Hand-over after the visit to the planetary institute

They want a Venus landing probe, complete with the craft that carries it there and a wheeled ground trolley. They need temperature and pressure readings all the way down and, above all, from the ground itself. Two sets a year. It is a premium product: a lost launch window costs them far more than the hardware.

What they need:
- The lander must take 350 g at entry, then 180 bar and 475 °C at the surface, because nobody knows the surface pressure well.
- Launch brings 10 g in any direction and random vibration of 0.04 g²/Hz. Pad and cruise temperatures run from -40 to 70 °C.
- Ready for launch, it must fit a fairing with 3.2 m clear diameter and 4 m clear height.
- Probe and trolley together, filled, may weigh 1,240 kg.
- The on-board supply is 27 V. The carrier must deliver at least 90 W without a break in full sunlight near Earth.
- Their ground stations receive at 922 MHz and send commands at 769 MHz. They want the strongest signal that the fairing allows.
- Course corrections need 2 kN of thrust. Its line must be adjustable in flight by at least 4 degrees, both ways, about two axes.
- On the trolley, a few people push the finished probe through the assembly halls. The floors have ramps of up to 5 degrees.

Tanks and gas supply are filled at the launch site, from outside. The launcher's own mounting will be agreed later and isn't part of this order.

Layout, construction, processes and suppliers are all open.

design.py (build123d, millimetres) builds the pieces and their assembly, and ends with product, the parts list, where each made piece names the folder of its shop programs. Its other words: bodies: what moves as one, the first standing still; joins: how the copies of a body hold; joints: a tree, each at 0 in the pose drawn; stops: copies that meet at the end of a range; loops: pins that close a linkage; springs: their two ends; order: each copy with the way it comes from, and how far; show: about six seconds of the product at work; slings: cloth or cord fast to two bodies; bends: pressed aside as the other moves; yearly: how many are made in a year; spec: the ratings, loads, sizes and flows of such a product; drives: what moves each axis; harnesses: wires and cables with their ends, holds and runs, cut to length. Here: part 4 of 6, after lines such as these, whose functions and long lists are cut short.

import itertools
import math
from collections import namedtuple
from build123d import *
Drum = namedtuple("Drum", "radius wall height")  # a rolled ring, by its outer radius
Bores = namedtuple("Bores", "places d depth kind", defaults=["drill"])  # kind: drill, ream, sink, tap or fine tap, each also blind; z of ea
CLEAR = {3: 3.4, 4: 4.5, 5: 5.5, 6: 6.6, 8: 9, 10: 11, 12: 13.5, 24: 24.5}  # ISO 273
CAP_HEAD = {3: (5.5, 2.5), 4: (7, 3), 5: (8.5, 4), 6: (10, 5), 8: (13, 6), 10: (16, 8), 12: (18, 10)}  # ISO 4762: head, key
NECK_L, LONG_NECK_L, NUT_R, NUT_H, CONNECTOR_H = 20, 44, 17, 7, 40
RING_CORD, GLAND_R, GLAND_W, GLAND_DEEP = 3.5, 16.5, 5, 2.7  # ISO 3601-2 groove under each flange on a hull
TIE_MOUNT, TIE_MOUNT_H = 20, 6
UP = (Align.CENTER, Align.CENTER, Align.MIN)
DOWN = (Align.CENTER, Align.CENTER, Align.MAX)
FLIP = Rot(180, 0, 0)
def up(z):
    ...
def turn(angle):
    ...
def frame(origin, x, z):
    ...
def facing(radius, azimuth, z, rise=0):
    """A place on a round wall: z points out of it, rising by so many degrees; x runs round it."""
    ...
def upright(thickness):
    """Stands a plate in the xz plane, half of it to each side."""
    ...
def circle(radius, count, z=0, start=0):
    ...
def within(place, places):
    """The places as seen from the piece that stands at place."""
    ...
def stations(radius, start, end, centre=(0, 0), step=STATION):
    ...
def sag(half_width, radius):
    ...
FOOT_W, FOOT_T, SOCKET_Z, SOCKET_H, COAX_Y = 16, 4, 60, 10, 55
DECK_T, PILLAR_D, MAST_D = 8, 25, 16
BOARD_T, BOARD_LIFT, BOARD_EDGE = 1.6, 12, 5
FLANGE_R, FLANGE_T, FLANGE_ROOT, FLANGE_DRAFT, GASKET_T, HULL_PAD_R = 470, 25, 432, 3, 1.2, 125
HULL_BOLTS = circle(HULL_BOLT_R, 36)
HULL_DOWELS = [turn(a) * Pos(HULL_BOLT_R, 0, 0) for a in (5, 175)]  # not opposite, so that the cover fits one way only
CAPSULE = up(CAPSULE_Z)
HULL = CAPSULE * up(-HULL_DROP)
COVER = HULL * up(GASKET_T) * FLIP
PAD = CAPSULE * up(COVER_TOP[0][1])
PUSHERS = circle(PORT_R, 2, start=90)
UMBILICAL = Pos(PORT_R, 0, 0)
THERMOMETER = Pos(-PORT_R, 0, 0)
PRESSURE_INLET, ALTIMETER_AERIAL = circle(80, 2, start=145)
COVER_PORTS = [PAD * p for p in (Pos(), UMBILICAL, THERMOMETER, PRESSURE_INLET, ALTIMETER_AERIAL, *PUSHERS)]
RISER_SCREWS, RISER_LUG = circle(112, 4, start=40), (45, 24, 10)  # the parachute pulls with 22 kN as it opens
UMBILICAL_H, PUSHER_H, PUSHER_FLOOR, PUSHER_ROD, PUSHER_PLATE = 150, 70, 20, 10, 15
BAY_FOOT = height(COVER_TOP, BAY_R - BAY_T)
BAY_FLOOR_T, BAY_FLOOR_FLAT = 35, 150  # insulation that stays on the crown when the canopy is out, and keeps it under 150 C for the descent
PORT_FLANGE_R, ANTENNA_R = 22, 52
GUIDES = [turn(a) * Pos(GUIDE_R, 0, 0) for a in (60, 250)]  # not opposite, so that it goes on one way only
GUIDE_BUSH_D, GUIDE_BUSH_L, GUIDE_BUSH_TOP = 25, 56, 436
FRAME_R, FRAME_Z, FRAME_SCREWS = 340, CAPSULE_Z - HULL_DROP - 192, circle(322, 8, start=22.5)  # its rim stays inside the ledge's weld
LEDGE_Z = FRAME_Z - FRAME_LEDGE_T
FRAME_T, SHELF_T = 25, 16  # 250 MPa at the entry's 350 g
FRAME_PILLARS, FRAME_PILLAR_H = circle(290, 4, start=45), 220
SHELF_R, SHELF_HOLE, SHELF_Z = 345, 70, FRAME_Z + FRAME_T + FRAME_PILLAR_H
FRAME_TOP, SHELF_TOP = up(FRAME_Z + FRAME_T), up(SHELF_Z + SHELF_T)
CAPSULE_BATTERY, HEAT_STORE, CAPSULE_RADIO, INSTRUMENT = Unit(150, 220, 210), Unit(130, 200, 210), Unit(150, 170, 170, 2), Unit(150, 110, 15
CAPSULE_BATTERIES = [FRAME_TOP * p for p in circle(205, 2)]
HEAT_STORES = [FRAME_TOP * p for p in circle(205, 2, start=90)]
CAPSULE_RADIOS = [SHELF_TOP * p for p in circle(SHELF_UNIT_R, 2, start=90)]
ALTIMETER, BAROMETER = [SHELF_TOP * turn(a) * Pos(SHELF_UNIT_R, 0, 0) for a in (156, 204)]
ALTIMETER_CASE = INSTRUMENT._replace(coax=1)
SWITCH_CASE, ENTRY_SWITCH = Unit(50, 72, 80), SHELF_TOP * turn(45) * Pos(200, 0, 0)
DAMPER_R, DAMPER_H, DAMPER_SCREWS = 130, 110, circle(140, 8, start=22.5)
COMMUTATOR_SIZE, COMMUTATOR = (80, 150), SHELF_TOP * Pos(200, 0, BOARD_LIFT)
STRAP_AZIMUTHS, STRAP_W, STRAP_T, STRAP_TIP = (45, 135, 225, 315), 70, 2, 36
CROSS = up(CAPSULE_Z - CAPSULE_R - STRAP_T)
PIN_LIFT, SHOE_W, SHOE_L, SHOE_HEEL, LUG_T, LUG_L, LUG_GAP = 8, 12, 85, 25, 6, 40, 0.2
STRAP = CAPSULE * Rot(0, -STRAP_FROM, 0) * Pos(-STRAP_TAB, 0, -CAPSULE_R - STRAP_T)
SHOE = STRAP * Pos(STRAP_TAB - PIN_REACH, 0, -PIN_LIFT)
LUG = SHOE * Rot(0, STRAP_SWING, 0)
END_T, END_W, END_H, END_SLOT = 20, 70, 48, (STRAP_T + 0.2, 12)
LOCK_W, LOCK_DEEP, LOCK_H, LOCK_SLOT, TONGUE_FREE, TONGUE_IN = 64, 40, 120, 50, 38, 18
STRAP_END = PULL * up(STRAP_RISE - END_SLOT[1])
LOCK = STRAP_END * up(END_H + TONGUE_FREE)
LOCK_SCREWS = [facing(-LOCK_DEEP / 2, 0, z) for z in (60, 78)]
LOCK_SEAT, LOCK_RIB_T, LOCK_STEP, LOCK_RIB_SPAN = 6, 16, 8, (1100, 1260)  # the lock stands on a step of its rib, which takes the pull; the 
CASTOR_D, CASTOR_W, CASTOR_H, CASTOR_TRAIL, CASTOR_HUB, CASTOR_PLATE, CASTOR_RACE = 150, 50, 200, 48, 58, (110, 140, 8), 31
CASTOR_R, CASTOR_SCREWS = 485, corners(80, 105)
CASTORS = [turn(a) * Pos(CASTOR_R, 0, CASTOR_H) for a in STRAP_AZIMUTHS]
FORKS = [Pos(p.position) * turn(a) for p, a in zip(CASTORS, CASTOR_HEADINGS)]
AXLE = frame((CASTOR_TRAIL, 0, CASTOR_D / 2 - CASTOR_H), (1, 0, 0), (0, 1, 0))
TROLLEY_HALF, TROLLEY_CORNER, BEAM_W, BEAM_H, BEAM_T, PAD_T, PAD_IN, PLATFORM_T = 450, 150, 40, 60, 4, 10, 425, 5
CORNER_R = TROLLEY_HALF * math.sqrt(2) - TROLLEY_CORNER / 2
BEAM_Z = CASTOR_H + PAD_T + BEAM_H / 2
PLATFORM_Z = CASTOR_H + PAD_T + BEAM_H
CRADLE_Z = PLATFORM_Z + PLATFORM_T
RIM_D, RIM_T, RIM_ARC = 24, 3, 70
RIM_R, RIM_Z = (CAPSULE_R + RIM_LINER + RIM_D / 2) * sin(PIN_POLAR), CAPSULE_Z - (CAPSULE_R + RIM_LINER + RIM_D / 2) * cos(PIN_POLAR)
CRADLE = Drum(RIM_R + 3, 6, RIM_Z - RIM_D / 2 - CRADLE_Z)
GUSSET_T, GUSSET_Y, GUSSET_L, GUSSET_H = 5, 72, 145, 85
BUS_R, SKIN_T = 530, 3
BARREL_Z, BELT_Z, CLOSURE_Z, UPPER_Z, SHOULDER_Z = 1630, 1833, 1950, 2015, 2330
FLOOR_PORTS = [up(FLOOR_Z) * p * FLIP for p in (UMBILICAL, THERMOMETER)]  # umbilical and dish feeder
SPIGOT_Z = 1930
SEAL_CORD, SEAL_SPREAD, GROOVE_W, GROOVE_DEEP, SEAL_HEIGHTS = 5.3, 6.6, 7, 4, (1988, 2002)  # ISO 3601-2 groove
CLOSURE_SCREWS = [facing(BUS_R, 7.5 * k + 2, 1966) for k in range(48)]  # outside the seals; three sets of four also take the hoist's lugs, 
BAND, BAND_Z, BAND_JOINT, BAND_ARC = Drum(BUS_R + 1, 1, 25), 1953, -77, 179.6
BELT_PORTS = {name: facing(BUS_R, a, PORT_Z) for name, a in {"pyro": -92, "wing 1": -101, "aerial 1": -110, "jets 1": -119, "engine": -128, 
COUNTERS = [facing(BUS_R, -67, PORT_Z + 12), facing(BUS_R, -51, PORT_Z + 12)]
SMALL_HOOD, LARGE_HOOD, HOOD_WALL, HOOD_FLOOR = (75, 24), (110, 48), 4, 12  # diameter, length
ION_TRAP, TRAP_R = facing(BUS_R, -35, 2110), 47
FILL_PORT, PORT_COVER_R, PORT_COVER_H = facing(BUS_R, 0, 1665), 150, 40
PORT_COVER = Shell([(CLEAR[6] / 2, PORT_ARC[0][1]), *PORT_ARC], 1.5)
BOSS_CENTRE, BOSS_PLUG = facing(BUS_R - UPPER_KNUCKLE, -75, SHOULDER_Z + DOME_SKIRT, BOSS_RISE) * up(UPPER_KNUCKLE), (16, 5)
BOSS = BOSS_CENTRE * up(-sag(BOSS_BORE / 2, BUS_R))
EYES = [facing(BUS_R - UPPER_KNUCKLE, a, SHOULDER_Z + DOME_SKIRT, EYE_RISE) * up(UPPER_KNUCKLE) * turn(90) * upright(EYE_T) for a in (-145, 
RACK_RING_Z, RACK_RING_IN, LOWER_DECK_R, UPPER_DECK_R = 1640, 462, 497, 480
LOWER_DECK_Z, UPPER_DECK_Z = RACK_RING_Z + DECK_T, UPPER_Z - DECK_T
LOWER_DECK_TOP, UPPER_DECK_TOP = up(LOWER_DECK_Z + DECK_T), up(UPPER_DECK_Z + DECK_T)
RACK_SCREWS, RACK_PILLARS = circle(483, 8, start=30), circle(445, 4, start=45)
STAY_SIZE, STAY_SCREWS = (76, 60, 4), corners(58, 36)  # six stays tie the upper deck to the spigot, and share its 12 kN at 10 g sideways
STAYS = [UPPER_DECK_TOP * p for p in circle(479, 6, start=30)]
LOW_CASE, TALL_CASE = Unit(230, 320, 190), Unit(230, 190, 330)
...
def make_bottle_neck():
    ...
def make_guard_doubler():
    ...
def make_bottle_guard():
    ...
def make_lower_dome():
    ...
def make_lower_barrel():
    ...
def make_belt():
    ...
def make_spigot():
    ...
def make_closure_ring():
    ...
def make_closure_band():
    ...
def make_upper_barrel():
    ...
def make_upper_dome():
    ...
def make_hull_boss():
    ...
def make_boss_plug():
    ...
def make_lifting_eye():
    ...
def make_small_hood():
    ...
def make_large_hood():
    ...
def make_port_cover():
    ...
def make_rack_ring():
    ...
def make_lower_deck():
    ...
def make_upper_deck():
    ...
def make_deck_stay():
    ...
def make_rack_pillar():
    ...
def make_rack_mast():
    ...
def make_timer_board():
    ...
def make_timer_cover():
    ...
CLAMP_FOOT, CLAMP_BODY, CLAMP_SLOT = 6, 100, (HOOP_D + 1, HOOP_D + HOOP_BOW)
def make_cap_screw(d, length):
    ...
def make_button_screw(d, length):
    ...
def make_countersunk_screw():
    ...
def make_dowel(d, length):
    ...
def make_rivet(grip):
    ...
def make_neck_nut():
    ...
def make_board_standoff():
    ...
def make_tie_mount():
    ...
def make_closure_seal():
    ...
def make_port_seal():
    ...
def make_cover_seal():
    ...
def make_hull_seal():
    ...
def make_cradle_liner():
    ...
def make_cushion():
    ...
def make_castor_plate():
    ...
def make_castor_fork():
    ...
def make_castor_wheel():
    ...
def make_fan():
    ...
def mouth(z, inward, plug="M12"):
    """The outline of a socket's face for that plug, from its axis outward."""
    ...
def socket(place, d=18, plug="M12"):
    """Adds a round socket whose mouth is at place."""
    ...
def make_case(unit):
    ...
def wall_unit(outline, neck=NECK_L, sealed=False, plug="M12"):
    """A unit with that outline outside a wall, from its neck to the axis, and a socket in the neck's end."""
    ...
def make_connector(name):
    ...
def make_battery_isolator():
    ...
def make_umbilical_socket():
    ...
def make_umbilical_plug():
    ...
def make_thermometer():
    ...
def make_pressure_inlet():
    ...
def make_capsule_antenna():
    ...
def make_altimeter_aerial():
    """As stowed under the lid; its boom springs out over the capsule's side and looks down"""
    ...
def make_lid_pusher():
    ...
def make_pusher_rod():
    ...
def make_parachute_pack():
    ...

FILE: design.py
def make_swing_damper():
    outline = [(0, 12), (10, 12), (10, 0), (DAMPER_R + 22, 0), (DAMPER_R + 22, DECK_T), (DAMPER_R, DECK_T), (DAMPER_R, DAMPER_H - 20), (DAMPER_R / 2, DAMPER_H), (0, DAMPER_H)]
    return turning(outline, [Bores(lifted(DAMPER_SCREWS, DECK_T), CLEAR[8], DECK_T)])


def make_strap_lock():
    with BuildPart() as lock:
        Box(LOCK_DEEP, LOCK_W, LOCK_H, align=UP)
        chamfer(lock.edges().filter_by(Axis.Y).group_by(Axis.X)[-1], 8)
        with Locations([Pos(LOCK_DEEP / 2 - 6, y, LOCK_SLOT + 4) for y in (-20, 20)]):  # the two cartridges
            Cylinder(10, LOCK_H - LOCK_SLOT - 8, align=UP)
        with Locations((-9, 0, 0)):
            Box(LOCK_DEEP, 18.1, LOCK_SLOT, align=(Align.MIN, Align.CENTER, Align.MIN), mode=Mode.SUBTRACT)
        with Locations(lifted(LOCK_SCREWS, LOCK_DEEP)):
            CounterBoreHole(CLEAR[6] / 2, 6, LOCK_DEEP - LOCK_SEAT)
    return lock.part


def make_lock_tongue():
    with BuildPart() as tongue:
        Box(18, 18, LOCK_SLOT - 4, align=UP)
        Cylinder(6, TONGUE_FREE + TONGUE_IN, align=DOWN)
        with BuildSketch(Plane.XY.offset(-22)):  # turned to tension the strap; the square head swivels on the screw
            RegularPolygon(9, 6, major_radius=False, rotation=30)
        extrude(amount=14)
    return tongue.part


def hexagon(flats, high, bore):
    with BuildPart() as piece:
        with BuildSketch():
            RegularPolygon(flats / 2, 6, major_radius=False, rotation=30)
            Circle(bore / 2, mode=Mode.SUBTRACT)
        extrude(amount=high)
    return piece.part


def make_tongue_nut():
    return hexagon(18, 10.8, 12)  # ISO 4032 M12, which locks the strap's tension


def make_relay_box():
    with BuildPart() as box:
        with Locations((0, RELAY_BOX[1] / 2 - 8, 0)):
            Box(*RELAY_BOX, align=UP)
        fillet(box.edges().filter_by(Axis.Z), 4)
        drill([Bores([Pos(0, RELAY_STUD - 8, 0) * FLIP], 8, 12)])
    return box.part


def make_arming_box():
    with BuildPart() as box:
        add(make_relay_box())
        with Locations(frame((RELAY_BOX[0] / 2, RELAY_BOX[1] / 3, RELAY_BOX[2] / 2), (0, 1, 0), (1, 0, 0))):  # safing plug
            Cylinder(9, 20, align=UP)
    return box.part


def make_gas_reducer():
    with BuildPart() as reducer:
        with BuildSketch():
            RectangleRounded(100, 50, 8)
            with Locations(REDUCER_SCREWS):
                Circle(CLEAR[6] / 2, mode=Mode.SUBTRACT)
        extrude(amount=FOOT_T)
        Box(*REDUCER_BLOCK, align=UP)
        revolve(meridian([(0, 50), (30, 50), (30, 66), (22, 70), (20, 92), (8, 100), (8, 112), (0, 112)]), Axis.Z)
        with Locations(CHARGE_PORT):
            Cylinder(11, 5, align=DOWN)
        drill([Bores([CHARGE_PORT], 12, 14)])
    return reducer.part


def make_charge_valve():
    with BuildPart() as valve:
        revolve(meridian([(0, -10), (6, -10), (6, 0), (9, 0), (9, 30), (7, 32), (0, 32)]), Axis.Z)
        add(hexagon(19, 8, 12))
        with Locations(facing(0, 90, 20)):  # the capped filling nipple
            add(turning([(0, 0), (5, 0), (5, 16), (8, 16), (8, 28), (0, 28)]))
    return valve.part


def make_service_valve():
    return wall_unit([(PORT_FLANGE_R, 0), (PORT_FLANGE_R, 8), (11, 10), (11, 24), (15, 24), (15, 40), (13, 42), (0, 42)], plug="hose")


def make_radiator_blower():
    bore, spigot = BLOWER_D / 2 - 2, DUCT_D / 2 - DUCT_T - 0.05
    with BuildPart() as blower:
        revolve(meridian([(bore, -BLOWER_L), (BLOWER_D / 2, -BLOWER_L), (BLOWER_D / 2, 0), (spigot, 0), (spigot, 15), (spigot - 1, 15), (spigot - 1, -2), (bore, -6)]), Axis.Z)
        with Locations(up(-BLOWER_L)):
            Cylinder(8, 10, align=UP)
            Box(2 * bore + 1, 3, 10, align=UP)
    return blower.part


def make_particle_counter():
    return wall_unit([(30, 0), (30, 6), (0, 6)], LONG_NECK_L, sealed=True)


def make_ion_trap():
    with BuildPart() as trap:
        add(wall_unit([(TRAP_R + 2, 0), (TRAP_R + 2, 6), (TRAP_R, 6), (TRAP_R, 16), (0, 16)], sealed=True))
        with Locations(up(16)):
            Sphere(TRAP_R, arc_size1=0, align=UP)
    return trap.part


def make_fill_valve():
    top = PORT_COVER.line[0][1]
    return wall_unit([(PORT_FLANGE_R, 0), (PORT_FLANGE_R, 12), (14, 16), (14, top), (3, top), (3, top - 13), (0, top - 13)], sealed=True)


def make_vent_valve():
    with BuildPart() as valve:
        add(wall_unit([(16, 0), (16, 5), (9, 6), (9, VENT_H + 14), (0, VENT_H + 14)], plug="hose"))
        with Locations(frame((0, 0, VENT_H + 4), (1, 0, 0), (0, 1, 0))):
            add(turning([(0, 0), (6, 0), (6, 16), (VENT_D / 2, 18), (VENT_D / 2, 22), (0, 28)]))
    return valve.part


def make_sun_sensor():
    with BuildPart() as sensor:
        add(wall_unit([(20, 0), (20, 6), (13, 8), (13, 40), (0, 40)]))
        with Locations(frame((0, 0, 52), (0, 1, 0), (-1, 0, 0))):
            add(turning([(0, -30), (28, -30), (28, 30), (33, 30), (33, 42), (26, 42), (26, 85), (16, 88), (2, 165), (0, 165)]))
    return sensor.part


def make_lens_head(length):
    return wall_unit([(LENS_D / 2, 0), (LENS_D / 2, length), (LENS_D / 2 - 5, length), (LENS_D / 2 - 5, length - 8), (0, length - 4)])


def make_star_sensor():
    r, face = MOUNT_BORE / 2 - 0.05, HEAD_H
    gland = [(r - deep, SENSOR_SEAL_Z + side * GLAND_W / 2) for side, deep in ((-1, 0), (-1, GLAND_DEEP), (1, GLAND_DEEP), (1, 0))]
    outline = [*mouth(-SENSOR_L, 1), (r - 2, -SENSOR_L), (r, 2 - SENSOR_L), *gland, (r, 0), (MOUNT_FLANGE / 2, 0), (MOUNT_FLANGE / 2, SENSOR_FLANGE_T),
               (SENSOR_D / 2, SENSOR_FLANGE_T), (SENSOR_D / 2, face - 12), (SENSOR_FACE_D / 2, face - 12), (SENSOR_FACE_D / 2, face), (0, face)]
    return turning(outline, [Bores(lifted(HEAD_SCREWS, SENSOR_FLANGE_T), CLEAR[6], SENSOR_FLANGE_T), Bores(lifted(HEAD_SCREWS, face), 14, 12), Bores(lifted(FACE_SCREWS, face), 5, 12)])


def make_sensor_dome():
    radius = (DOME_R**2 + DOME_H**2) / (2 * DOME_H)
    with BuildPart() as dome:
        with Locations(up(DOME_H - radius)):
            Sphere(radius)
            Sphere(radius - 6, mode=Mode.SUBTRACT)
        split(bisect_by=Plane.XY)
    return dome.part


def make_jet_cluster():
    x, y, z = JET_BLOCK
    jets = [*[frame((0, way * y / 2, h), (1, 0, 0), (0, way, 0)) for way in (-1, 1) for h in JET_HEIGHTS], *[facing(x / 2, 0, h) for h in JET_HEIGHTS]]
    with BuildPart() as cluster:
        Box(x, y, z, align=UP)
        chamfer(cluster.edges().filter_by(Axis.Z).group_by(Axis.X)[-1], 10)
        with Locations(jets):
            add(turning([(0, 0), (JET_D / 2, 0), (JET_D / 2, JET_L - 3), (JET_D / 2 - 3, JET_L), (5, JET_L), (11, JET_L + NOZZLE_L), (10, JET_L + NOZZLE_L), (1, JET_L), (0, JET_L)]))
        socket(up(z + SOCKET_H))
        drill([Bores([p * FLIP for p in JET_SCREWS], 6, 12), Bores(within(JETS, FILTERS), 12, 14)])
    return cluster.part


def make_gas_filter():
    with BuildPart() as gas_filter:
        revolve(meridian([(0, -10), (6, -10), (6, 0), (FILTER_D / 2, 0), (FILTER_D / 2, 20), (7, FILTER_L), (0, FILTER_L)]), Axis.Z)
        with Locations(up(FILTER_L)):
            Box(FILTER_TIP, FILTER_TIP, FILTER_TIP, align=UP)
        union = facing(FILTER_TIP / 2, 0, FILTER_L + FILTER_TIP / 2)
        with Locations(union):  # compression nut for the pipe
            add(rolled(Drum(FILTER_TIP / 2 - 0.2, (FILTER_TIP - PIPE_D) / 2 - 0.3, 14)))
        drill([Bores([union], 6, 11), Bores([up(-10) * FLIP], 5, FILTER_L + 18)])
    return gas_filter.part


def make_pressurant_regulator():
    return wall_unit([(REGULATOR_R, 0), (REGULATOR_R, 40), (34, 46), (30, 84), (12, 92), (0, 92)], LONG_NECK_L)


def make_bladder():
    foot, middle = TANK_FLANGE_T + TANK_T, (0, TANK_MIDDLE.position.Z + TANK_LAND)
    outside, inside = [[(4, foot + t), (15, foot + t), *stations(TANK_R - TANK_T - t, 30, BLADDER_WAIST, middle, 10), *stations(TANK_R - TANK_T - t, 180 - BLADDER_WAIST, 180, middle, 10)] for t in (0, BLADDER_T)]
    return shell_between(outside, inside)


def make_thrust_chamber():
    bell = [(THROAT_R + (EXIT_R - THROAT_R) * (1.5 * k / 8 - 0.5 * (k / 8) ** 2), THROAT_Z + (EXIT_Z - THROAT_Z) * k / 8) for k in range(9)]
    liner = [(CHAMBER_R - 6, CHAMBER_HEAD + 35), (CHAMBER_R - 6, CHAMBER_L), (THROAT_R + 3, THROAT_Z - 12), *bell]
    with BuildPart() as chamber:
        revolve(meridian([(0, CHAMBER_HEAD), (CHAMBER_R - 4, CHAMBER_HEAD), (CHAMBER_R + 4, CHAMBER_HEAD + 12), (CHAMBER_R + 4, CHAMBER_HEAD + 30), *[(r + 6, z) for r, z in liner], *reversed(liner), (0, liner[0][1])]), Axis.Z)
        with Locations(within(GIMBAL, YAW_PIVOTS)):
            Cylinder(15, TRUNNION - CHAMBER_R + 4, align=DOWN)
        with Locations((0, THROAT_R + 4, THROAT_Z)):
            Box(LEVER_SIDE, THROAT_LUG + LEVER_END - THROAT_R - 4, 22, align=(Align.MIN, Align.MIN, Align.CENTER))
        drill([Bores(within(GIMBAL, [*YAW_PIVOTS, ACTUATOR_PINS[3]]), 10, 20), Bores(within(GIMBAL, VALVES), 12, 16)])
    return chamber.part


def make_propellant_valve():
    with BuildPart() as valve:
        revolve(meridian([(0, -12), (6, -12), (6, 0), (14, 0), (14, 12), (VALVE_D / 2, 14), (VALVE_D / 2, VALVE_L - 4), (VALVE_D / 2 - 4, VALVE_L), (0, VALVE_L)]), Axis.Z)
        with Locations(VALVE_INLET):
            Cylinder(7, 12, align=DOWN)
    return valve.part


def make_actuator_housing():
    with BuildPart() as housing:
        with BuildSketch(Plane.XZ):
            Circle(12)
            Rectangle(20, 30, align=(Align.CENTER, Align.MIN))
            Circle(PIVOT_D / 2 + 0.03, mode=Mode.SUBTRACT)
        extrude(amount=8, both=True)
        with BuildSketch(Plane.XY.offset(28)):  # spur gearbox
            with Locations((19, 0)):
                SlotOverall(76, 38)
        extrude(amount=28)
        with Locations((0, 0, 56)):
            Cylinder(15, 116, align=UP)
        with Locations((38, 0, 56)):  # motor and potentiometer
            Cylinder(17, ACTUATOR_LEAD.position.Z - 56, align=UP)
        with Locations((0, 0, ROD_FROM - 15)):
            Cylinder(6.03, ACTUATOR_L, align=UP, mode=Mode.SUBTRACT)
    return housing.part


def make_actuator_rod():
    with BuildPart() as rod:
        with Locations(up(ROD_FROM)):
            Cylinder(6, ACTUATOR_L - ROD_FROM - 8, align=UP)
        with BuildSketch(Plane.XZ):
            with Locations((0, ACTUATOR_L)):
                Circle(12)
                Circle(PIVOT_D / 2 + 0.03, mode=Mode.SUBTRACT)
        extrude(amount=8, both=True)
    return rod.part


def make_latch_body():
    with BuildPart() as body:
        Cylinder(LATCH_D / 2, LATCH_THREAD, align=(Align.CENTER, Align.CENTER, Align.MAX))
        chamfer(body.edges().group_by(Axis.Z)[0], 0.6 * LATCH_PITCH)
        with BuildSketch():
            RegularPolygon(LATCH_AF / 2, 6, major_radius=False)
        extrude(amount=LATCH_HEX)
        Cylinder(LATCH_PIN / 2 + 0.03, 4 * LATCH_THREAD, mode=Mode.SUBTRACT)
    return body.part


def make_latch_plunger():
    low, r = LATCH_HEX + 0.3, LATCH_KNOB / 2  # the knob's underside
    with BuildPart() as plunger:
        with Locations((0, 0, -LATCH_THREAD - LATCH_TRAVEL)):
            Cylinder(LATCH_PIN / 2, LATCH_THREAD + LATCH_TRAVEL + low + 1, align=(Align.CENTER, Align.CENTER, Align.MIN))
        chamfer(plunger.edges().group_by(Axis.Z)[0], 0.08 * LATCH_PIN)
        with BuildSketch(Plane.XZ):
            with BuildLine():
                neck = Spline((0.62 * r, low), (0.94 * r, low + 0.55 * LATCH_KNOBH), tangents=((-0.1, 1), (1, 0.9)))
                rim = ThreePointArc(neck @ 1, (r, low + 0.65 * LATCH_KNOBH), (0.93 * r, low + 0.76 * LATCH_KNOBH))
                crown = Spline(rim @ 1, (0, low + LATCH_KNOBH), tangents=((-0.6, 0.5), (-1, 0)))
                Polyline(crown @ 1, (0, low), neck @ 0)
            make_face()
        revolve(axis=Axis.Z)
    return plunger.part


def make_latch_nut():
    return hexagon(*LATCH_NUT, LATCH_D)


def make_pin_puller():
    bore = LATCH_PIN / 2 + 0.02
    return turning([(bore, -BRACKET_T), (LATCH_D / 2, -BRACKET_T), (LATCH_D / 2, 0), (PULLER_D / 2, 0), (PULLER_D / 2, PULLER_H), (0, PULLER_H), (0, PULLER_H / 2), (bore, PULLER_H / 2)])


def make_puller_pin():
    return make_dowel(LATCH_PIN, BRACKET_T + PULLER_H / 2)


def make_cord_cutter():
    with BuildPart() as cutter:
        Box(*CUTTER_SIZE, align=UP)
        drill([Bores([Pos(CUTTER_SIZE[0] / 2 - 7, 0, 0) * facing(CUTTER_SIZE[1] / 2, 90, CUTTER_SIZE[2] / 2)], CORD_HOLE, CUTTER_SIZE[1])])
    return cutter.part


def make_aerial_balun():
    top = TAB_Z - AERIAL_FLANGE_T
    with BuildPart() as balun:
        add(wall_unit([(18, 0), (18, 30), (BALUN_D / 2, 36), (BALUN_D / 2, top), (0, top)], plug="SMA"))
        with Locations(circle(TERMINAL_R, 2, top, TAB_AZIMUTH)):
            Cylinder(TERMINAL_D / 2, 3, align=UP)
    return balun.part


def make_dish_feed():
    return wall_unit([(FEED_MAST.radius - FEED_MAST.wall - 0.1, 0), (FEED_MAST.radius - FEED_MAST.wall - 0.1, FEED_MAST.height), (FEED_MAST.radius + 2, FEED_MAST.height), (FEED_MAST.radius + 2, FEED_MAST.height + 40),
                      (70, FEED_MAST.height + 44), (70, FEED_MAST.height + 48), (16, FEED_MAST.height + 52), (16, FEED_MAST.height + FEED_H), (3, FEED_MAST.height + FEED_H), (3, FEED_MAST.height + FEED_H - 13), (0, FEED_MAST.height + FEED_H - 13)], plug="SMA")


def make_solar_cells():
    """Fields of cells and the strips that join them, from the first field's edge."""
    (w, h), (px, py), (nx, ny) = CELL_FIELD, CELL_PITCH, CELL_COUNT
    rows = [py * (j - (ny - 1) / 2) for j in range(ny)]
    fields = [(w / 2 + px * i, y) for i in range(nx) for y in rows]
    strips = [(x + CELL_STRIP[0] / 2, way * CELL_STRIP_Y) for x in CELL_STRIPS for way in (-1, 1)]
    gaps = [Wire.make_rect(1.5, high - 6).moved(Pos(x + k * w / 4, y, 0)) for places, high, n in ((fields, h, 1), (strips, CELL_STRIP[1], 2)) for x, y in places for k in range(-n, n + 1)]
    with BuildPart() as cells:
        with BuildSketch(mode=Mode.PRIVATE) as blanket:
            with Locations(fields):
                Rectangle(w, h)
            with Locations(strips):
                Rectangle(*CELL_STRIP)
            with Locations([(w / 2 + px * (nx - 1) / 2, y + h / 2 - 1) for y in rows]):
                Rectangle(px * (nx - 1), 2)
            with Locations([(px * math.ceil(x / px) + 6, 0) for x in CELL_STRIPS]):
                Rectangle(2, 2 * CELL_STRIP_Y)
        face = blanket.sketch.face()
        add(Solid.extrude(Face(face.outer_wire(), [*face.inner_wires(), *gaps]), (0, 0, CELL_T)), clean=False)
    return cells.part


# ---------------------------------------------------------------- where each copy stands
def each(places, *more):
    """Every place, followed by every place of each further list."""
    for others in more:
        places = [p * q for p in places for q in (others if isinstance(others, list) else [others])]
    return places


def behind(wall, radius=None, half_width=0):
    """From a place on a wall to its back, for a nut or head that bridges the wall's curve."""
    return up(-wall - (sag(half_width, radius - wall) if radius else 0)) * FLIP


def across(y):
    return frame((0, y, 0), (1, 0, 0), (0, 1, 0))


def by_side(frames, place):
    return [f * place(side) for f, side in zip(frames, SIDES)]


def brackets(z):
    return by_side(HINGES, lambda side: up(z) if side > 0 else up(z + BRACKET_T) * FLIP)


def webs(z):
    return by_side(HINGES, lambda side: Pos(0, side * (BRACKET_EDGE - BRACKET_T / 2), z) * upright(BRACKET_T))


QUARTERS, DIAGONALS = [turn(90 * k) for k in range(4)], [turn(a) for a in STRAP_AZIMUTHS]
BOTTLES = SKIRT_BOTTLES + ENGINE_BOTTLES
PANELS = by_side(WINGS, lambda side: frame((PANEL_ROOT, -side * PANEL_BACK, PANEL_Z), (1, 0, 0), (0, side, 0)))
AERIALS = by_side(WINGS, lambda side: Pos(AERIAL_SPAN, -side * AERIAL_BACK, AERIAL_Z) * turn(90 - 90 * side))
SPIRALS = each(AERIALS, [turn(SPIRAL_START), turn(SPIRAL_START + 180)])
LATCHES = by_side(HINGES, lambda side: turn(side * LATCH_AZIMUTH) * Pos(STOP_R, 0, UPPER_BRACKET_Z + BRACKET_T))
HOLD_DOWNS = [turn(-side * HOLD_AZIMUTH) for side in SIDES]
PULLERS = each(HOLD_DOWNS, Pos(HOLD_R, 0, PULLER_Z))
STRUTS = SHIELD_STRUTS.places + SKIRT_STRUT.places + HOOD_STRUTS.places

PLACES = {
    "Side beam": each(QUARTERS, turn(-90) * Pos(-SIDE_BEAM_L / 2, TROLLEY_HALF - BEAM_W / 2, BEAM_Z)),
    "Corner beam": each(DIAGONALS, turn(-90) * Pos(-CORNER_BEAM_L / 2, CORNER_R - BEAM_W / 2, BEAM_Z)),
    "Platform": [up(PLATFORM_Z)],
    "Castor pad": each(DIAGONALS, Pos(PAD_IN, 0, CASTOR_H)),
    "Cradle ring": [up(CRADLE_Z)],
    "Cradle rim": each(QUARTERS, turn(-RIM_ARC / 2) * up(RIM_Z)),
    "Cradle liner": each(QUARTERS, turn(-RIM_ARC / 2) * up(RIM_Z)),
    "Gusset": each(DIAGONALS, [Pos(CRADLE.radius - sag(GUSSET_Y - GUSSET_T / 2, CRADLE.radius), side * GUSSET_Y, CRADLE_Z) for side in SIDES], upright(GUSSET_T)),
    "Castor plate": CASTORS,
    "Castor fork": FORKS,
    "Castor wheel": each(FORKS, AXLE),
    "Castor screw": each(CASTORS, CASTOR_SCREWS, behind(CASTOR_PLATE[2])),
    "Nose cross": [CROSS * DIAGONALS[0]],
    "Cross lug": each(DIAGONALS, LUG, [Pos(0, side * (SHOE_W / 2 + LUG_GAP + LUG_T / 2), 0) for side in SIDES], upright(LUG_T)),
    "Strap": each(DIAGONALS, STRAP),
    "Strap shoe": each(DIAGONALS, SHOE),
    "Strap pin": each(DIAGONALS, SHOE * across(-SHOE_W)),
    "Strap end": each(DIAGONALS, STRAP_END),
    "Lock tongue": each(DIAGONALS, LOCK),
    "Tongue nut": each(DIAGONALS, STRAP_END * up(END_H)),
    "Strap lock": each(DIAGONALS, LOCK),
    "Lock screw": each(DIAGONALS, LOCK, LOCK_SCREWS, up(LOCK_SEAT)),
    "Lower heat shield": [CAPSULE],
    "Nose ablator": [CAPSULE],
    "Upper heat shield": [CAPSULE],
    "Parachute lid": [CAPSULE],
    "Lower insulation": [CAPSULE],
    "Upper insulation": [CAPSULE],
    "Bay floor": [CAPSULE],
    "Guide bush": each([CAPSULE], GUIDES, up(GUIDE_BUSH_TOP - GUIDE_BUSH_L)),
    "Pressure hull": [HULL],
    "Hull gasket": [HULL],
    "Hull seal": [HULL],
    "Hull spacer": [HULL],
    "Hull cover": [COVER],
    "Hull bolt": each([HULL], HULL_BOLTS, up(GASKET_T + FLANGE_T)),
    "Hull dowel": each([HULL], HULL_DOWELS, up(-FLANGE_T)),
    "Parachute bay": [CAPSULE * up(BAY_FOOT)],
    "Frame ledge": [up(LEDGE_Z)],
    "Capsule frame": [up(FRAME_Z)],
    "Frame screw": each([FRAME_TOP], FRAME_SCREWS),
    "Capsule pillar": each([FRAME_TOP], FRAME_PILLARS),
    "Capsule mast": [FRAME_TOP],
    "Capsule pillar screw": each([FRAME_TOP], FRAME_PILLARS + ORIGIN, behind(FRAME_T)),
    "Capsule shelf": [up(SHELF_Z)],
    "Shelf screw": each([SHELF_TOP], FRAME_PILLARS),
    "Swing damper": [FRAME_TOP * behind(FRAME_T)],
    "Damper screw": each([FRAME_TOP], DAMPER_SCREWS, behind(FRAME_T + DECK_T)),
    "Capsule battery": CAPSULE_BATTERIES,
    "Heat store": HEAT_STORES,
    "Frame case screw": lifted(FRAME_CASE_SCREWS, FOOT_T),
    "Capsule transmitter": CAPSULE_RADIOS,
    "Radio altimeter": [ALTIMETER],
    "Barometer": [BAROMETER],
    "Entry switch": [ENTRY_SWITCH],
    "Shelf case screw": lifted(SHELF_CASE_SCREWS, FOOT_T),
    "Shelf tie mount": [SHELF_TOP * Pos(105, 0, 0) * turn(90)],
    "Commutator board": [COMMUTATOR],
    "Board standoff": COMMUTATOR_POSTS + TIMER_POSTS,
    "Board screw": lifted(COMMUTATOR_POSTS + TIMER_POSTS, BOARD_LIFT + BOARD_T),
    "Cover seal": COVER_PORTS,
    "Capsule antenna": [PAD],
    "Altimeter aerial": [PAD * ALTIMETER_AERIAL],
    "Pressure inlet": [PAD * PRESSURE_INLET],
    "Thermometer": [PAD * THERMOMETER],
    "Umbilical socket": [PAD * UMBILICAL],
    "Umbilical plug": FLOOR_PORTS[:1],
    "Lid pusher": each([PAD], PUSHERS),
    "Pusher rod": each([PAD], PUSHERS, up(PUSHER_FLOOR)),
    "Parachute pack": [CAPSULE],
    "Riser screw": each([PAD], RISER_SCREWS, up(BAY_FLOOR_T + RISER_LUG[2])),
    "Skirt": [up(WAIST_Z)],
    "Seat": [up(WAIST_Z)],
    "Cushion": CUSHIONS,
    "Lock rib": each(DIAGONALS, WAIST * upright(LOCK_RIB_T)),
    "Hold-down fork": each(HOLD_DOWNS, WAIST * upright(HOLD_FORK_T)),
    "Skirt stringer": SKIRT_STRINGERS,
    "Skirt rivet": SKIRT_RIVETS,
    "Guide pin": each([up(WAIST_Z)], GUIDES, behind(SKIN_T)),
    "Guide screw": lifted(GUIDES, WAIST_Z + SKIN_T),
    "Bottle bearer": BEARERS,
    "Lock longeron": LONGERONS,
    "Bottle neck": BOTTLES,
    "Bottle base": each(BOTTLES, BOTTLE_MIDDLE),
    "Bottle cap": each(BOTTLES, BOTTLE_MIDDLE * up(2 * BOTTLE_LAND) * FLIP),
    "Bottle screw": each(SKIRT_BOTTLES, behind(BEARER_T)),
    "Guard doubler": each([turn(GUARD_AZIMUTH)], DOUBLERS),
    "Bottle guard": [turn(GUARD_AZIMUTH) * up(WAIST_Z)],
    "Arming box": RELAY_BOXES[:1],
    "Relay box": RELAY_BOXES[1:],
    "Relay screw": each(RELAY_BOXES, Pos(0, RELAY_STUD - 8, 0) * behind(SKIN_T, SEAT_R, CAP_HEAD[8][0] / 2)),
    "Gas reducer": REDUCERS,
    "Reducer screw": each(REDUCERS, REDUCER_SCREWS, up(FOOT_T)),
    "Charge valve": each(REDUCERS, CHARGE_PORT),
    "Lower dome": [up(BARREL_Z)],
    "Lower barrel": [up(BARREL_Z)],
    "Belt": [up(BELT_Z)],
    "Spigot": [up(SPIGOT_Z)],
    "Closure seal": [up(z) for z in SEAL_HEIGHTS],
    "Closure ring": [up(CLOSURE_Z)],
    "Closure screw": CLOSURE_SCREWS,
    "Closure band": [turn(BAND_JOINT + a) * up(BAND_Z) for a in (0, 180)],
    "Upper barrel": [up(UPPER_Z)],
    "Upper dome": [up(SHOULDER_Z)],
    "Hull boss": [BOSS],
    "Boss plug": [BOSS_CENTRE],
    "Lifting eye": EYES,
    "Small hood": COUNTERS[:1],
    "Large hood": COUNTERS[1:],
    "Port seal": [*BELT_PORTS.values(), *FLOOR_PORTS, FILL_PORT, *lifted(COUNTERS, HOOD_FLOOR), ION_TRAP],
    "Particle counter": lifted(COUNTERS, HOOD_FLOOR),
    "Ion trap": [ION_TRAP],
    "Fill valve": [FILL_PORT],
    "Port cover": [FILL_PORT],
    "Port cover screw": [FILL_PORT * up(PORT_COVER.line[0][1] + PORT_COVER.wall)],
    **{name: [PORTS[key] for key in keys] for name, (_, keys) in FEEDTHROUGHS.items()},

    "Hull nut": each(FLOOR_PORTS, behind(SKIN_T)) + each([FILL_PORT, ION_TRAP], behind(SKIN_T, BUS_R, NUT_R)),
    "Rack ring": [up(RACK_RING_Z)],
    "Lower deck": [up(LOWER_DECK_Z)],
    "Rack screw": each([LOWER_DECK_TOP], RACK_SCREWS),
    "Rack pillar": each([LOWER_DECK_TOP], RACK_PILLARS),
    "Rack mast": [LOWER_DECK_TOP],
    "Rack pillar screw": each([LOWER_DECK_TOP], RACK_PILLARS + ORIGIN, behind(DECK_T)),
    "Upper deck": [up(UPPER_DECK_Z)],
    "Deck screw": each([UPPER_DECK_TOP], RACK_PILLARS),
    "Deck stay": STAYS,
    "Stay screw": each(STAYS, STAY_SCREWS, up(STAY_SIZE[2])),
    "Buffer battery": LOW_UNITS[::2],
    "Transmitter": [LOW_UNITS[1]],
    "Receiver": [LOW_UNITS[3]],
    "Low case screw": lifted(LOW_CASE_SCREWS, FOOT_T),
    "Gyro unit": [TALL_UNITS[0]],
    "Attitude computer": [TALL_UNITS[1]],
    "Charge regulator": [TALL_UNITS[2]],
    "Telemetry unit": [TALL_UNITS[3]],
    "Science unit": [TALL_UNITS[4]],
    "Tall case screw": lifted(TALL_CASE_SCREWS, FOOT_T),
    "Fan": [FAN],
    "Fan screw": each([FAN], FAN_SCREWS, up(FAN_T)),
    "Deck tie mount": [UPPER_DECK_TOP * turn(20 * side) * Pos(150, 0, 0) * turn(90) for side in SIDES],
    "Case tie mount": each(LOW_UNITS[1::2], [Pos(0, side * 125, LOW_CASE.height - 4) * turn(90 + 20 * side) for side in SIDES]),
    "Hull tie mount": [facing(r, -side * a, z) for side in SIDES for r, a, z in ((BUS_R, 108, 1690), *[(BUS_R if z < DRUM_Z else ENGINE_R, RISER_AZIMUTH, z) for z in (1690, 2060, 2290, 2740, 3100)])],
    "Drum tie mount": [facing(ENGINE_R, a, 2620) * behind(SKIN_T, ENGINE_R, TIE_MOUNT / 2) * turn(90) for a in (152, 92, 22)],
    "Thrust tie mount": [THRUST_TOP * Pos(-140, -70, 0), THRUST_TOP * Pos(110, 165, 0) * turn(90)],
    "Timer board": [TIMER],
    "Timer cover": [HAT],
    "Timer cover screw": each([HAT], HAT_SCREWS, up(HAT_T)),
    "Engine adapter": [up(MOUNT_Z)],
    "Engine ring": [up(MOUNT_Z)],
    "Engine drum": [up(DRUM_Z)],
    "Drum foot": [up(DRUM_Z)],
    "Engine screw": each([up(DRUM_Z + DRUM_FOOT_T)], ENGINE_SCREWS),
    "Waist cover": [up(DRUM_Z)],
    "Waist screw": lifted(WAIST_SCREWS, WAIST_COVER.wall),
    "Vent plate": [up(DRUM_Z)],
    "Drum band": [up(DRUM_BAND_Z)],
    "Blanking screw": BLANKING_SCREWS,
    "Vent valve": [VENT * up(WAIST_COVER.wall)],
    "Fuelling valve": FUELLING_PORTS,
    "Pressurant valve": [PRESSURANT_PORT],
    "Sun sensor": [SUN_SENSOR],
    "Cruise sensor": [CRUISE_SENSOR],
    "Earth sensor": [EARTH_SENSOR],
    "Drum nut": each(DRUM_NECKS, behind(SKIN_T, ENGINE_R, NUT_R)),
    "Collar": [up(COLLAR_Z)],
    "Stringer": STRINGERS,
    "Collar rivet": RIVETS,
    "Engine cowl": [up(CONE_Z)],
    "Cowl screw": COWL_SCREWS,
    "Nozzle cone": [up(CONE_Z)],
    "Cone panel": PANES,
    "Pipe saddle": SADDLES,
    "Pipe clamp": lifted(SADDLES, SADDLE_T),
    "Clamp screw": each(SADDLES, CLAMP_SCREWS, up(SADDLE_T + CLAMP_FOOT)),
    "Lower hoop": [up(HOOPS[0].Z)],
    "Upper hoop": [up(HOOPS[1].Z)],
    "Short down pipe": lifted(CLUSTERS, HOOPS[0].Z),
    "Long down pipe": lifted(CLUSTERS, HOOPS[1].Z),
    "Outrigger": each(CLUSTERS, OUTRIGGER),
    "Plume guard": each(CLUSTERS[:1], Pos(ENGINE_R, 0, PLUME_GUARD_Z)),
    "Jet cluster": each(CLUSTERS, JETS),
    "Jet screw": each(CLUSTERS, JETS, JET_SCREWS, behind(OUTRIGGER_T)),
    "Gas filter": each(CLUSTERS, FILTERS),
    "Thrust ring": [THRUST_UNDER * up(-DECK_T)],
    "Thrust deck": [THRUST_UNDER],
    "Thrust screw": each([THRUST_TOP], THRUST_SCREWS),
    "Tank flange": TANKS,
    "Tank top": each(TANKS, TANK_MIDDLE),
    "Weld backing": each(TANKS, TANK_MIDDLE * up(TANK_LAND - WELD_BACKING.height / 2)),
    "Tank bottom": each(TANKS, TANK_MIDDLE * up(2 * TANK_LAND) * FLIP),
    "Bladder": TANKS,
    "Tank screw": each(TANKS, TANK_SCREWS, behind(DECK_T)),
    "Pressurant screw": each(ENGINE_BOTTLES, behind(DECK_T)),
    "Pressurant regulator": [THRUST_UNDER * FLIP],
    "Regulator nut": [THRUST_TOP],
    "Gimbal post": each(POSTS, upright(POST_T)),
    "Actuator anchor": [ANCHOR * upright(ANCHOR_T)],
    "Post screw": each(each(POSTS, POST_SCREWS) + each([ANCHOR], ANCHOR_SCREWS), up(DECK_T)),
    "Gimbal ring": [GIMBAL],
    "Gimbal bush": each(PITCH_PIVOTS, up(BUSH_FLANGE[1] + 0.1) * FLIP) + each(YAW_PIVOTS, up(BUSH_FLANGE[1] + YAW_PLAY) * FLIP),
    "Gimbal pivot": PITCH_PIVOTS + YAW_PIVOTS,
    "Thrust chamber": [GIMBAL],
    "Propellant valve": VALVES,
    "Actuator housing": ACTUATORS,
    "Actuator rod": ACTUATORS,
    "Actuator pin": ACTUATOR_PINS,
    "Head mount": [HEAD_MOUNT],
    "Glare shield": [SHIELD],
    "Star sensor": [HEAD],
    "Sensor seal": [HEAD * up(SENSOR_SEAL_Z)],
    "Sensor dome": [HEAD * up(HEAD_H)],
    "Head screw": each([HEAD], HEAD_SCREWS, up(SENSOR_FLANGE_T)),
    "Head cowl": [HEAD],
    "Head face": [HEAD * up(HEAD_H + HEAD_T)],
    "Face screw": each([HEAD], FACE_SCREWS, up(HEAD_H + 2 * HEAD_T)),
    "Star baffle": [BAFFLE],
    "Star head": [BAFFLE],
    "Star head nut": [BAFFLE * behind(PLATE_T)],
    "Hood frame": [HOOD],
    "Hood bowl": [HOOD * up(-BOWL_BACK)],
    "Lower screen": [SCREEN],
    "Apron": [APRON],
    "Plate rivet": APRON_RIVETS + SCREEN_RIVETS + HOOD_RIVETS,
    "Shield strut": SHIELD_STRUTS.places,
    "Skirt strut": SKIRT_STRUT.places,
    "Hood strut": HOOD_STRUTS.places,
    "Strut screw": lifted(STRUTS, PLATE_T),
    "Upper bracket": brackets(UPPER_BRACKET_Z),
    "Lower bracket": brackets(LOWER_BRACKET_Z),
    "Upper web": webs(UPPER_BRACKET_Z),
    "Lower web": webs(LOWER_BRACKET_Z + BRACKET_T),
    "Hinge bush": lifted(HINGES, UPPER_BRACKET_Z + BRACKET_T),
    "Spar bush": lifted(HINGES, LOWER_BRACKET_Z + BRACKET_T),
    "Spar": lifted(WINGS, SPAR_FOOT),
    "Spar plug": lifted(WINGS, PLUG_Z),
    "Wing pivot": lifted(WINGS, PLUG_Z),
    "Wing stop pin": each(WINGS, Pos(STOP_R, 0, PLUG_Z - 16)),
    "Right-hand wing spring": [HINGES[0] * turn(SPRING_SET) * up(LOWER_BRACKET_Z)],
    "Left-hand wing spring": [HINGES[1] * turn(-SPRING_SET) * up(LOWER_BRACKET_Z)],
    "Latch body": lifted(LATCHES, LATCH_THREAD - BRACKET_T),
    "Latch pin": lifted(LATCHES, LATCH_THREAD - BRACKET_T + LATCH_TRAVEL),
    "Latch nut": LATCHES,
    "Pin puller": PULLERS,
    "Puller pin": lifted(PULLERS, -BRACKET_T),
    "Wing arm": each(WINGS, ARMS, upright(ARM_T)),
    "Arm screw": each(WINGS, ARMS[0], [facing(SPAR_D, 180, z) for z in ARM_SCREWS]),
    "Short arm screw": each(WINGS, ARMS[1:], [facing(SPAR_T + sag(CAP_HEAD[8][0] / 2, SPAR_D / 2 - SPAR_T), 180, z) for z in ARM_SCREWS]),
    "Spar cap": each(WINGS, Pos(SPAR_CRANK, 0, SPAR_FOOT)),
    "Spar tie mount": [wing * facing(SPAR_D / 2, -90 * side, z) for wing, side in zip(WINGS, SIDES) for z in (1395, 1330)],
    "Wing panel": PANELS,
    "Wing rail": each(PANELS, [Pos(RAIL, k * (PANEL_H - RAIL) / 2, -RAIL / 2) for k in (-1, 1)]),
    "Wing spine": each(PANELS, Pos(RAIL, 0, -SPINE_H / 2)),
    "Wing stile": each(PANELS, [Pos(x, -PANEL_H / 2, -RAIL / 2) * turn(90) for x in (RAIL / 2, PANEL_L - RAIL / 2)]),
    "Solar cells": each(PANELS, Pos(CELLS_FROM - PANEL_ROOT, 0, PANEL_T)),
    "Hold-down post": each(PANELS, HOLD_POST * up(PANEL_T)),
    "Hold-down screw": each(PANELS, HOLD_POST * behind(SPINE_T)),
    "Aerial ledge": lifted(AERIALS, -LEDGE_T),
    "Aerial base": AERIALS,
    "Aerial tip": AERIALS,
    "Spiral arm": SPIRALS,
    "Feed tab": each(SPIRALS, turn(TAB_AZIMUTH) * up(TAB_Z)),
    "Aerial balun": lifted(AERIALS, AERIAL_FLANGE_T),
    "Balun nut": each(AERIALS, FLIP),
    "Aerial screw": each(AERIALS, AERIAL_SCREWS, up(AERIAL_FLANGE_T)),
    "Dish pylon": [turn(a) * WAIST * upright(PYLON_T) for a in PYLON_AZIMUTHS],
    "Dish hub": [HUB],
    "Dish centre": [DISH],
    "Inner bead": [DISH * up(BEADS[0].Z)],
    "Outer bead": [DISH * up(BEADS[1].Z)],
    "Radiator skin": [DISH],
    "Radiator baffle": [DISH * upright(DIVIDER_T)],
    "Cooling duct": DUCTS,
    "Radiator blower": DUCTS[:1],
    "Feed foot": [FEED_FOOT],
    "Hub screw": each([FEED_FOOT], HUB_SCREWS, up(FEED_FOOT_T)),
    "Feed mast": [FEED_FOOT * up(FEED_FOOT_T)],
    "Dish feed": [FEED_FOOT * up(FEED_FOOT_T)],
    "Feed cup": [FEED_TOP],
    "Cup screw": [FEED_TOP * up(FEED_CUP.wall)],
    "Rib fork": each(RIBS, RIB_FORK),
    "Rib": RIBS,
    "Rib pivot": each(RIBS, RIB_PINS[0]),
    "Rib stop pin": each(RIBS, RIB_PINS[1]),
    "Spring arbor": each(RIBS, across(RIB_D / 2 + RIB_PLAY)),
    "Rib spring": RIBS,
    "Mesh gore": GORES,
    "Cord cutter": [CORD_CUTTER],
}

# Thread and length of the screws, by their use. All screws, nuts and pivots are set with locking compound, which has no piece
CAP_SCREWS = {
    "Castor screw": (10, 16), "Lock screw": (6, 20), "Hull bolt": (12, 50), "Frame screw": (8, 35), "Capsule pillar screw": (8, 40), "Shelf screw": (8, 30), "Damper screw": (8, 20), "Riser screw": (12, 60), "Short arm screw": (8, 20),
    "Frame case screw": (6, 12), "Shelf case screw": (6, 12), "Board screw": (3, 6), "Bottle screw": (12, 30), "Relay screw": (8, 12), "Reducer screw": (6, 12), "Rack screw": (8, 16),
    "Rack pillar screw": (8, 20), "Deck screw": (8, 20), "Low case screw": (6, 12), "Tall case screw": (6, 12), "Fan screw": (4, 45), "Timer cover screw": (6, 10), "Engine screw": (8, 16),
    "Clamp screw": (6, 16), "Jet screw": (6, 14), "Thrust screw": (6, 16), "Tank screw": (8, 20), "Pressurant screw": (12, 20), "Post screw": (8, 20), "Head screw": (6, 16), "Arm screw": (8, 75), "Hub screw": (8, 20),
    "Guide screw": (8, 16), "Stay screw": (6, 14), "Hold-down screw": (8, 20),
}
BUTTON_SCREWS = {"Port cover screw": (6, 12), "Waist screw": (3, 5), "Cowl screw": (3, 8), "Face screw": (5, 12), "Strut screw": (6, 12), "Aerial screw": (5, 10), "Cup screw": (6, 12), "Blanking screw": (5, 10)}


def copies(piece, name):
    return [place * piece for place in PLACES[name]]


if __name__ == "__main__":
    assembly = Compound(children=[
        *copies(make_side_beam(), "Side beam"),  # Side beam
        *copies(make_corner_beam(), "Corner beam"),  # Corner beam
        *copies(make_platform(), "Platform"),  # Platform
        *copies(make_castor_pad(), "Castor pad"),  # Castor pad
        *copies(make_cradle_ring(), "Cradle ring"),  # Cradle ring
        *copies(make_cradle_rim(), "Cradle rim"),  # Cradle rim
        *copies(make_cradle_liner(), "Cradle liner"),  # Cradle liner
        *copies(make_gusset(), "Gusset"),  # Gusset
        *copies(make_castor_plate(), "Castor plate"),  # Castor plate
        *copies(make_castor_fork(), "Castor fork"),  # Castor fork
        *copies(make_castor_wheel(), "Castor wheel"),  # Castor wheel
        *copies(make_cap_screw(*CAP_SCREWS["Castor screw"]), "Castor screw"),  # Castor screw
        *copies(make_nose_cross(), "Nose cross"),  # Nose cross
        *copies(make_cross_lug(), "Cross lug"),  # Cross lug
        *copies(make_strap(), "Strap"),  # Strap
        *copies(make_strap_shoe(), "Strap shoe"),  # Strap shoe
        *copies(make_dowel(6, 24), "Strap pin"),  # Strap pin
        *copies(make_strap_end(), "Strap end"),  # Strap end
        *copies(make_lock_tongue(), "Lock tongue"),  # Lock tongue
        *copies(make_tongue_nut(), "Tongue nut"),  # Tongue nut
        *copies(make_strap_lock(), "Strap lock"),  # Strap lock
        *copies(make_cap_screw(*CAP_SCREWS["Lock screw"]), "Lock screw"),  # Lock screw
        *copies(make_lower_heat_shield(), "Lower heat shield"),  # Lower heat shield
        *copies(make_nose_ablator(), "Nose ablator"),  # Nose ablator
        *copies(make_upper_heat_shield(), "Upper heat shield"),  # Upper heat shield
        *copies(make_parachute_lid(), "Parachute lid"),  # Parachute lid
        *copies(make_lower_insulation(), "Lower insulation"),  # Lower insulation
        *copies(make_upper_insulation(), "Upper insulation"),  # Upper insulation
        *copies(make_bay_floor(), "Bay floor"),  # Bay floor
        *copies(make_guide_bush(), "Guide bush"),  # Guide bush
        *copies(make_pressure_hull(), "Pressure hull"),  # Pressure hull
        *copies(make_hull_gasket(), "Hull gasket"),  # Hull gasket
        *copies(make_hull_seal(), "Hull seal"),  # Hull seal
        *copies(make_hull_spacer(), "Hull spacer"),  # Hull spacer
        *copies(make_hull_cover(), "Hull cover"),  # Hull cover
        *copies(make_cap_screw(*CAP_SCREWS["Hull bolt"]), "Hull bolt"),  # Hull bolt
        *copies(make_dowel(6, 40), "Hull dowel"),  # Hull dowel
        *copies(make_parachute_bay(), "Parachute bay"),  # Parachute bay
        *copies(make_frame_ledge(), "Frame ledge"),  # Frame ledge
        *copies(make_capsule_frame(), "Capsule frame"),  # Capsule frame
        *copies(make_cap_screw(*CAP_SCREWS["Frame screw"]), "Frame screw"),  # Frame screw
        *copies(make_capsule_pillar(), "Capsule pillar"),  # Capsule pillar
        *copies(make_capsule_mast(), "Capsule mast"),  # Capsule mast
        *copies(make_cap_screw(*CAP_SCREWS["Capsule pillar screw"]), "Capsule pillar screw"),  # Capsule pillar screw
        *copies(make_capsule_shelf(), "Capsule shelf"),  # Capsule shelf
        *copies(make_cap_screw(*CAP_SCREWS["Shelf screw"]), "Shelf screw"),  # Shelf screw
        *copies(make_swing_damper(), "Swing damper"),  # Swing damper
        *copies(make_cap_screw(*CAP_SCREWS["Damper screw"]), "Damper screw"),  # Damper screw
        *copies(make_case(CAPSULE_BATTERY), "Capsule battery"),  # Capsule battery
        *copies(make_case(HEAT_STORE), "Heat store"),  # Heat store
        *copies(make_cap_screw(*CAP_SCREWS["Frame case screw"]), "Frame case screw"),  # Frame case screw
        *copies(make_case(CAPSULE_RADIO), "Capsule transmitter"),  # Capsule transmitter
        *copies(make_case(ALTIMETER_CASE), "Radio altimeter"),  # Radio altimeter
        *copies(make_case(INSTRUMENT), "Barometer"),  # Barometer
        *copies(make_case(SWITCH_CASE), "Entry switch"),  # Entry switch
        *copies(make_cap_screw(*CAP_SCREWS["Shelf case screw"]), "Shelf case screw"),  # Shelf case screw
        *copies(make_tie_mount(), "Shelf tie mount"),  # Shelf tie mount
        *copies(make_commutator_board(), "Commutator board"),  # Commutator board
        *copies(make_board_standoff(), "Board standoff"),  # Board standoff
        *copies(make_cap_screw(*CAP_SCREWS["Board screw"]), "Board screw"),  # Board screw
        *copies(make_cover_seal(), "Cover seal"),  # Cover seal
        *copies(make_capsule_antenna(), "Capsule antenna"),  # Capsule antenna
        *copies(make_altimeter_aerial(), "Altimeter aerial"),  # Altimeter aerial
        *copies(make_pressure_inlet(), "Pressure inlet"),  # Pressure inlet
        *copies(make_thermometer(), "Thermometer"),  # Thermometer
        *copies(make_umbilical_socket(), "Umbilical socket"),  # Umbilical socket
        *copies(make_umbilical_plug(), "Umbilical plug"),  # Umbilical plug
        *copies(make_lid_pusher(), "Lid pusher"),  # Lid pusher
        *copies(make_pusher_rod(), "Pusher rod"),  # Pusher rod
        *copies(make_parachute_pack(), "Parachute pack"),  # Parachute pack
        *copies(make_cap_screw(*CAP_SCREWS["Riser screw"]), "Riser screw"),  # Riser screw
        *copies(make_skirt(), "Skirt"),  # Skirt
        *copies(make_seat(), "Seat"),  # Seat
        *copies(make_cushion(), "Cushion"),  # Cushion
        *copies(make_lock_rib(), "Lock rib"),  # Lock rib
        *copies(make_hold_down_fork(), "Hold-down fork"),  # Hold-down fork
        *copies(make_skirt_stringer(), "Skirt stringer"),  # Skirt stringer
        *copies(make_rivet(SKIRT_RIVET_GRIP), "Skirt rivet"),  # Skirt rivet
        *copies(make_guide_pin(), "Guide pin"),  # Guide pin
        *copies(make_cap_screw(*CAP_SCREWS["Guide screw"]), "Guide screw"),  # Guide screw
        *copies(make_bottle_bearer(), "Bottle bearer"),  # Bottle bearer
        *copies(make_lock_longeron(), "Lock longeron"),  # Lock longeron
        *copies(make_bottle_neck(), "Bottle neck"),  # Bottle neck
        *copies(make_bottle_base(), "Bottle base"),  # Bottle base
        *copies(make_bottle_cap(), "Bottle cap"),  # Bottle cap
        *copies(make_cap_screw(*CAP_SCREWS["Bottle screw"]), "Bottle screw"),  # Bottle screw
        *copies(make_guard_doubler(), "Guard doubler"),  # Guard doubler
        *copies(make_bottle_guard(), "Bottle guard"),  # Bottle guard
        *copies(make_arming_box(), "Arming box"),  # Arming box
        *copies(make_relay_box(), "Relay box"),  # Relay box
        *copies(make_cap_screw(*CAP_SCREWS["Relay screw"]), "Relay screw"),  # Relay screw
        *copies(make_gas_reducer(), "Gas reducer"),  # Gas reducer
        *copies(make_cap_screw(*CAP_SCREWS["Reducer screw"]), "Reducer screw"),  # Reducer screw
        *copies(make_charge_valve(), "Charge valve"),  # Charge valve
        *copies(make_lower_dome(), "Lower dome"),  # Lower dome
        *copies(make_lower_barrel(), "Lower barrel"),  # Lower barrel
        *copies(make_belt(), "Belt"),  # Belt
        *copies(make_spigot(), "Spigot"),  # Spigot
        *copies(make_closure_seal(), "Closure seal"),  # Closure seal
        *copies(make_closure_ring(), "Closure ring"),  # Closure ring
        *copies(make_countersunk_screw(), "Closure screw"),  # Closure screw
        *copies(make_closure_band(), "Closure band"),  # Closure band
        *copies(make_upper_barrel(), "Upper barrel"),  # Upper barrel
        *copies(make_upper_dome(), "Upper dome"),  # Upper dome
        *copies(make_hull_boss(), "Hull boss"),  # Hull boss
        *copies(make_boss_plug(), "Boss plug"),  # Boss plug
        *copies(make_lifting_eye(), "Lifting eye"),  # Lifting eye
        *copies(make_small_hood(), "Small hood"),  # Small hood
        *copies(make_large_hood(), "Large hood"),  # Large hood
        *copies(make_port_seal(), "Port seal"),  # Port seal
        *copies(make_particle_counter(), "Particle counter"),  # Particle counter
        *copies(make_ion_trap(), "Ion trap"),  # Ion trap
        *copies(make_fill_valve(), "Fill valve"),  # Fill valve
        *copies(make_port_cover(), "Port cover"),  # Port cover
        *copies(make_button_screw(*BUTTON_SCREWS["Port cover screw"]), "Port cover screw"),  # Port cover screw
        *copies(make_connector("Hermetic connector"), "Hermetic connector"),  # Hermetic connector
        *copies(make_connector("Jet connector"), "Jet connector"),  # Jet connector
        *copies(make_connector("Engine connector"), "Engine connector"),  # Engine connector
        *copies(make_connector("Pyro connector"), "Pyro connector"),  # Pyro connector
        *copies(make_connector("Coaxial connector"), "Coaxial connector"),  # Coaxial connector
        *copies(make_battery_isolator(), "Battery isolator"),  # Battery isolator
        *copies(make_neck_nut(), "Hull nut"),  # Hull nut
        *copies(make_rack_ring(), "Rack ring"),  # Rack ring
        *copies(make_lower_deck(), "Lower deck"),  # Lower deck
        *copies(make_cap_screw(*CAP_SCREWS["Rack screw"]), "Rack screw"),  # Rack screw
        *copies(make_rack_pillar(), "Rack pillar"),  # Rack pillar
        *copies(make_rack_mast(), "Rack mast"),  # Rack mast
        *copies(make_cap_screw(*CAP_SCREWS["Rack pillar screw"]), "Rack pillar screw"),  # Rack pillar screw
        *copies(make_upper_deck(), "Upper deck"),  # Upper deck
        *copies(make_cap_screw(*CAP_SCREWS["Deck screw"]), "Deck screw"),  # Deck screw
        *copies(make_deck_stay(), "Deck stay"),  # Deck stay
        *copies(make_cap_screw(*CAP_SCREWS["Stay screw"]), "Stay screw"),  # Stay screw
        *copies(make_case(LOW_CASE), "Buffer battery"),  # Buffer battery
        *copies(make_case(RADIO_CASE), "Transmitter"),  # Transmitter
        *copies(make_case(RADIO_CASE), "Receiver"),  # Receiver
        *copies(make_cap_screw(*CAP_SCREWS["Low case screw"]), "Low case screw"),  # Low case screw
        *copies(make_case(TALL_CASE), "Gyro unit"),  # Gyro unit
        *copies(make_case(TALL_CASE), "Attitude computer"),  # Attitude computer
        *copies(make_case(TALL_CASE), "Charge regulator"),  # Charge regulator
        *copies(make_case(TALL_CASE), "Telemetry unit"),  # Telemetry unit
        *copies(make_case(TALL_CASE), "Science unit"),  # Science unit
        *copies(make_cap_screw(*CAP_SCREWS["Tall case screw"]), "Tall case screw"),  # Tall case screw
        *copies(make_fan(), "Fan"),  # Fan
        *copies(make_cap_screw(*CAP_SCREWS["Fan screw"]), "Fan screw"),  # Fan screw
        *copies(make_tie_mount(), "Deck tie mount"),  # Deck tie mount
        *copies(make_tie_mount(), "Case tie mount"),  # Case tie mount
        *copies(make_tie_mount(), "Hull tie mount"),  # Hull tie mount
        *copies(make_tie_mount(), "Drum tie mount"),  # Drum tie mount
        *copies(make_tie_mount(), "Thrust tie mount"),  # Thrust tie mount
        *copies(make_timer_board(), "Timer board"),  # Timer board
        *copies(make_timer_cover(), "Timer cover"),  # Timer cover
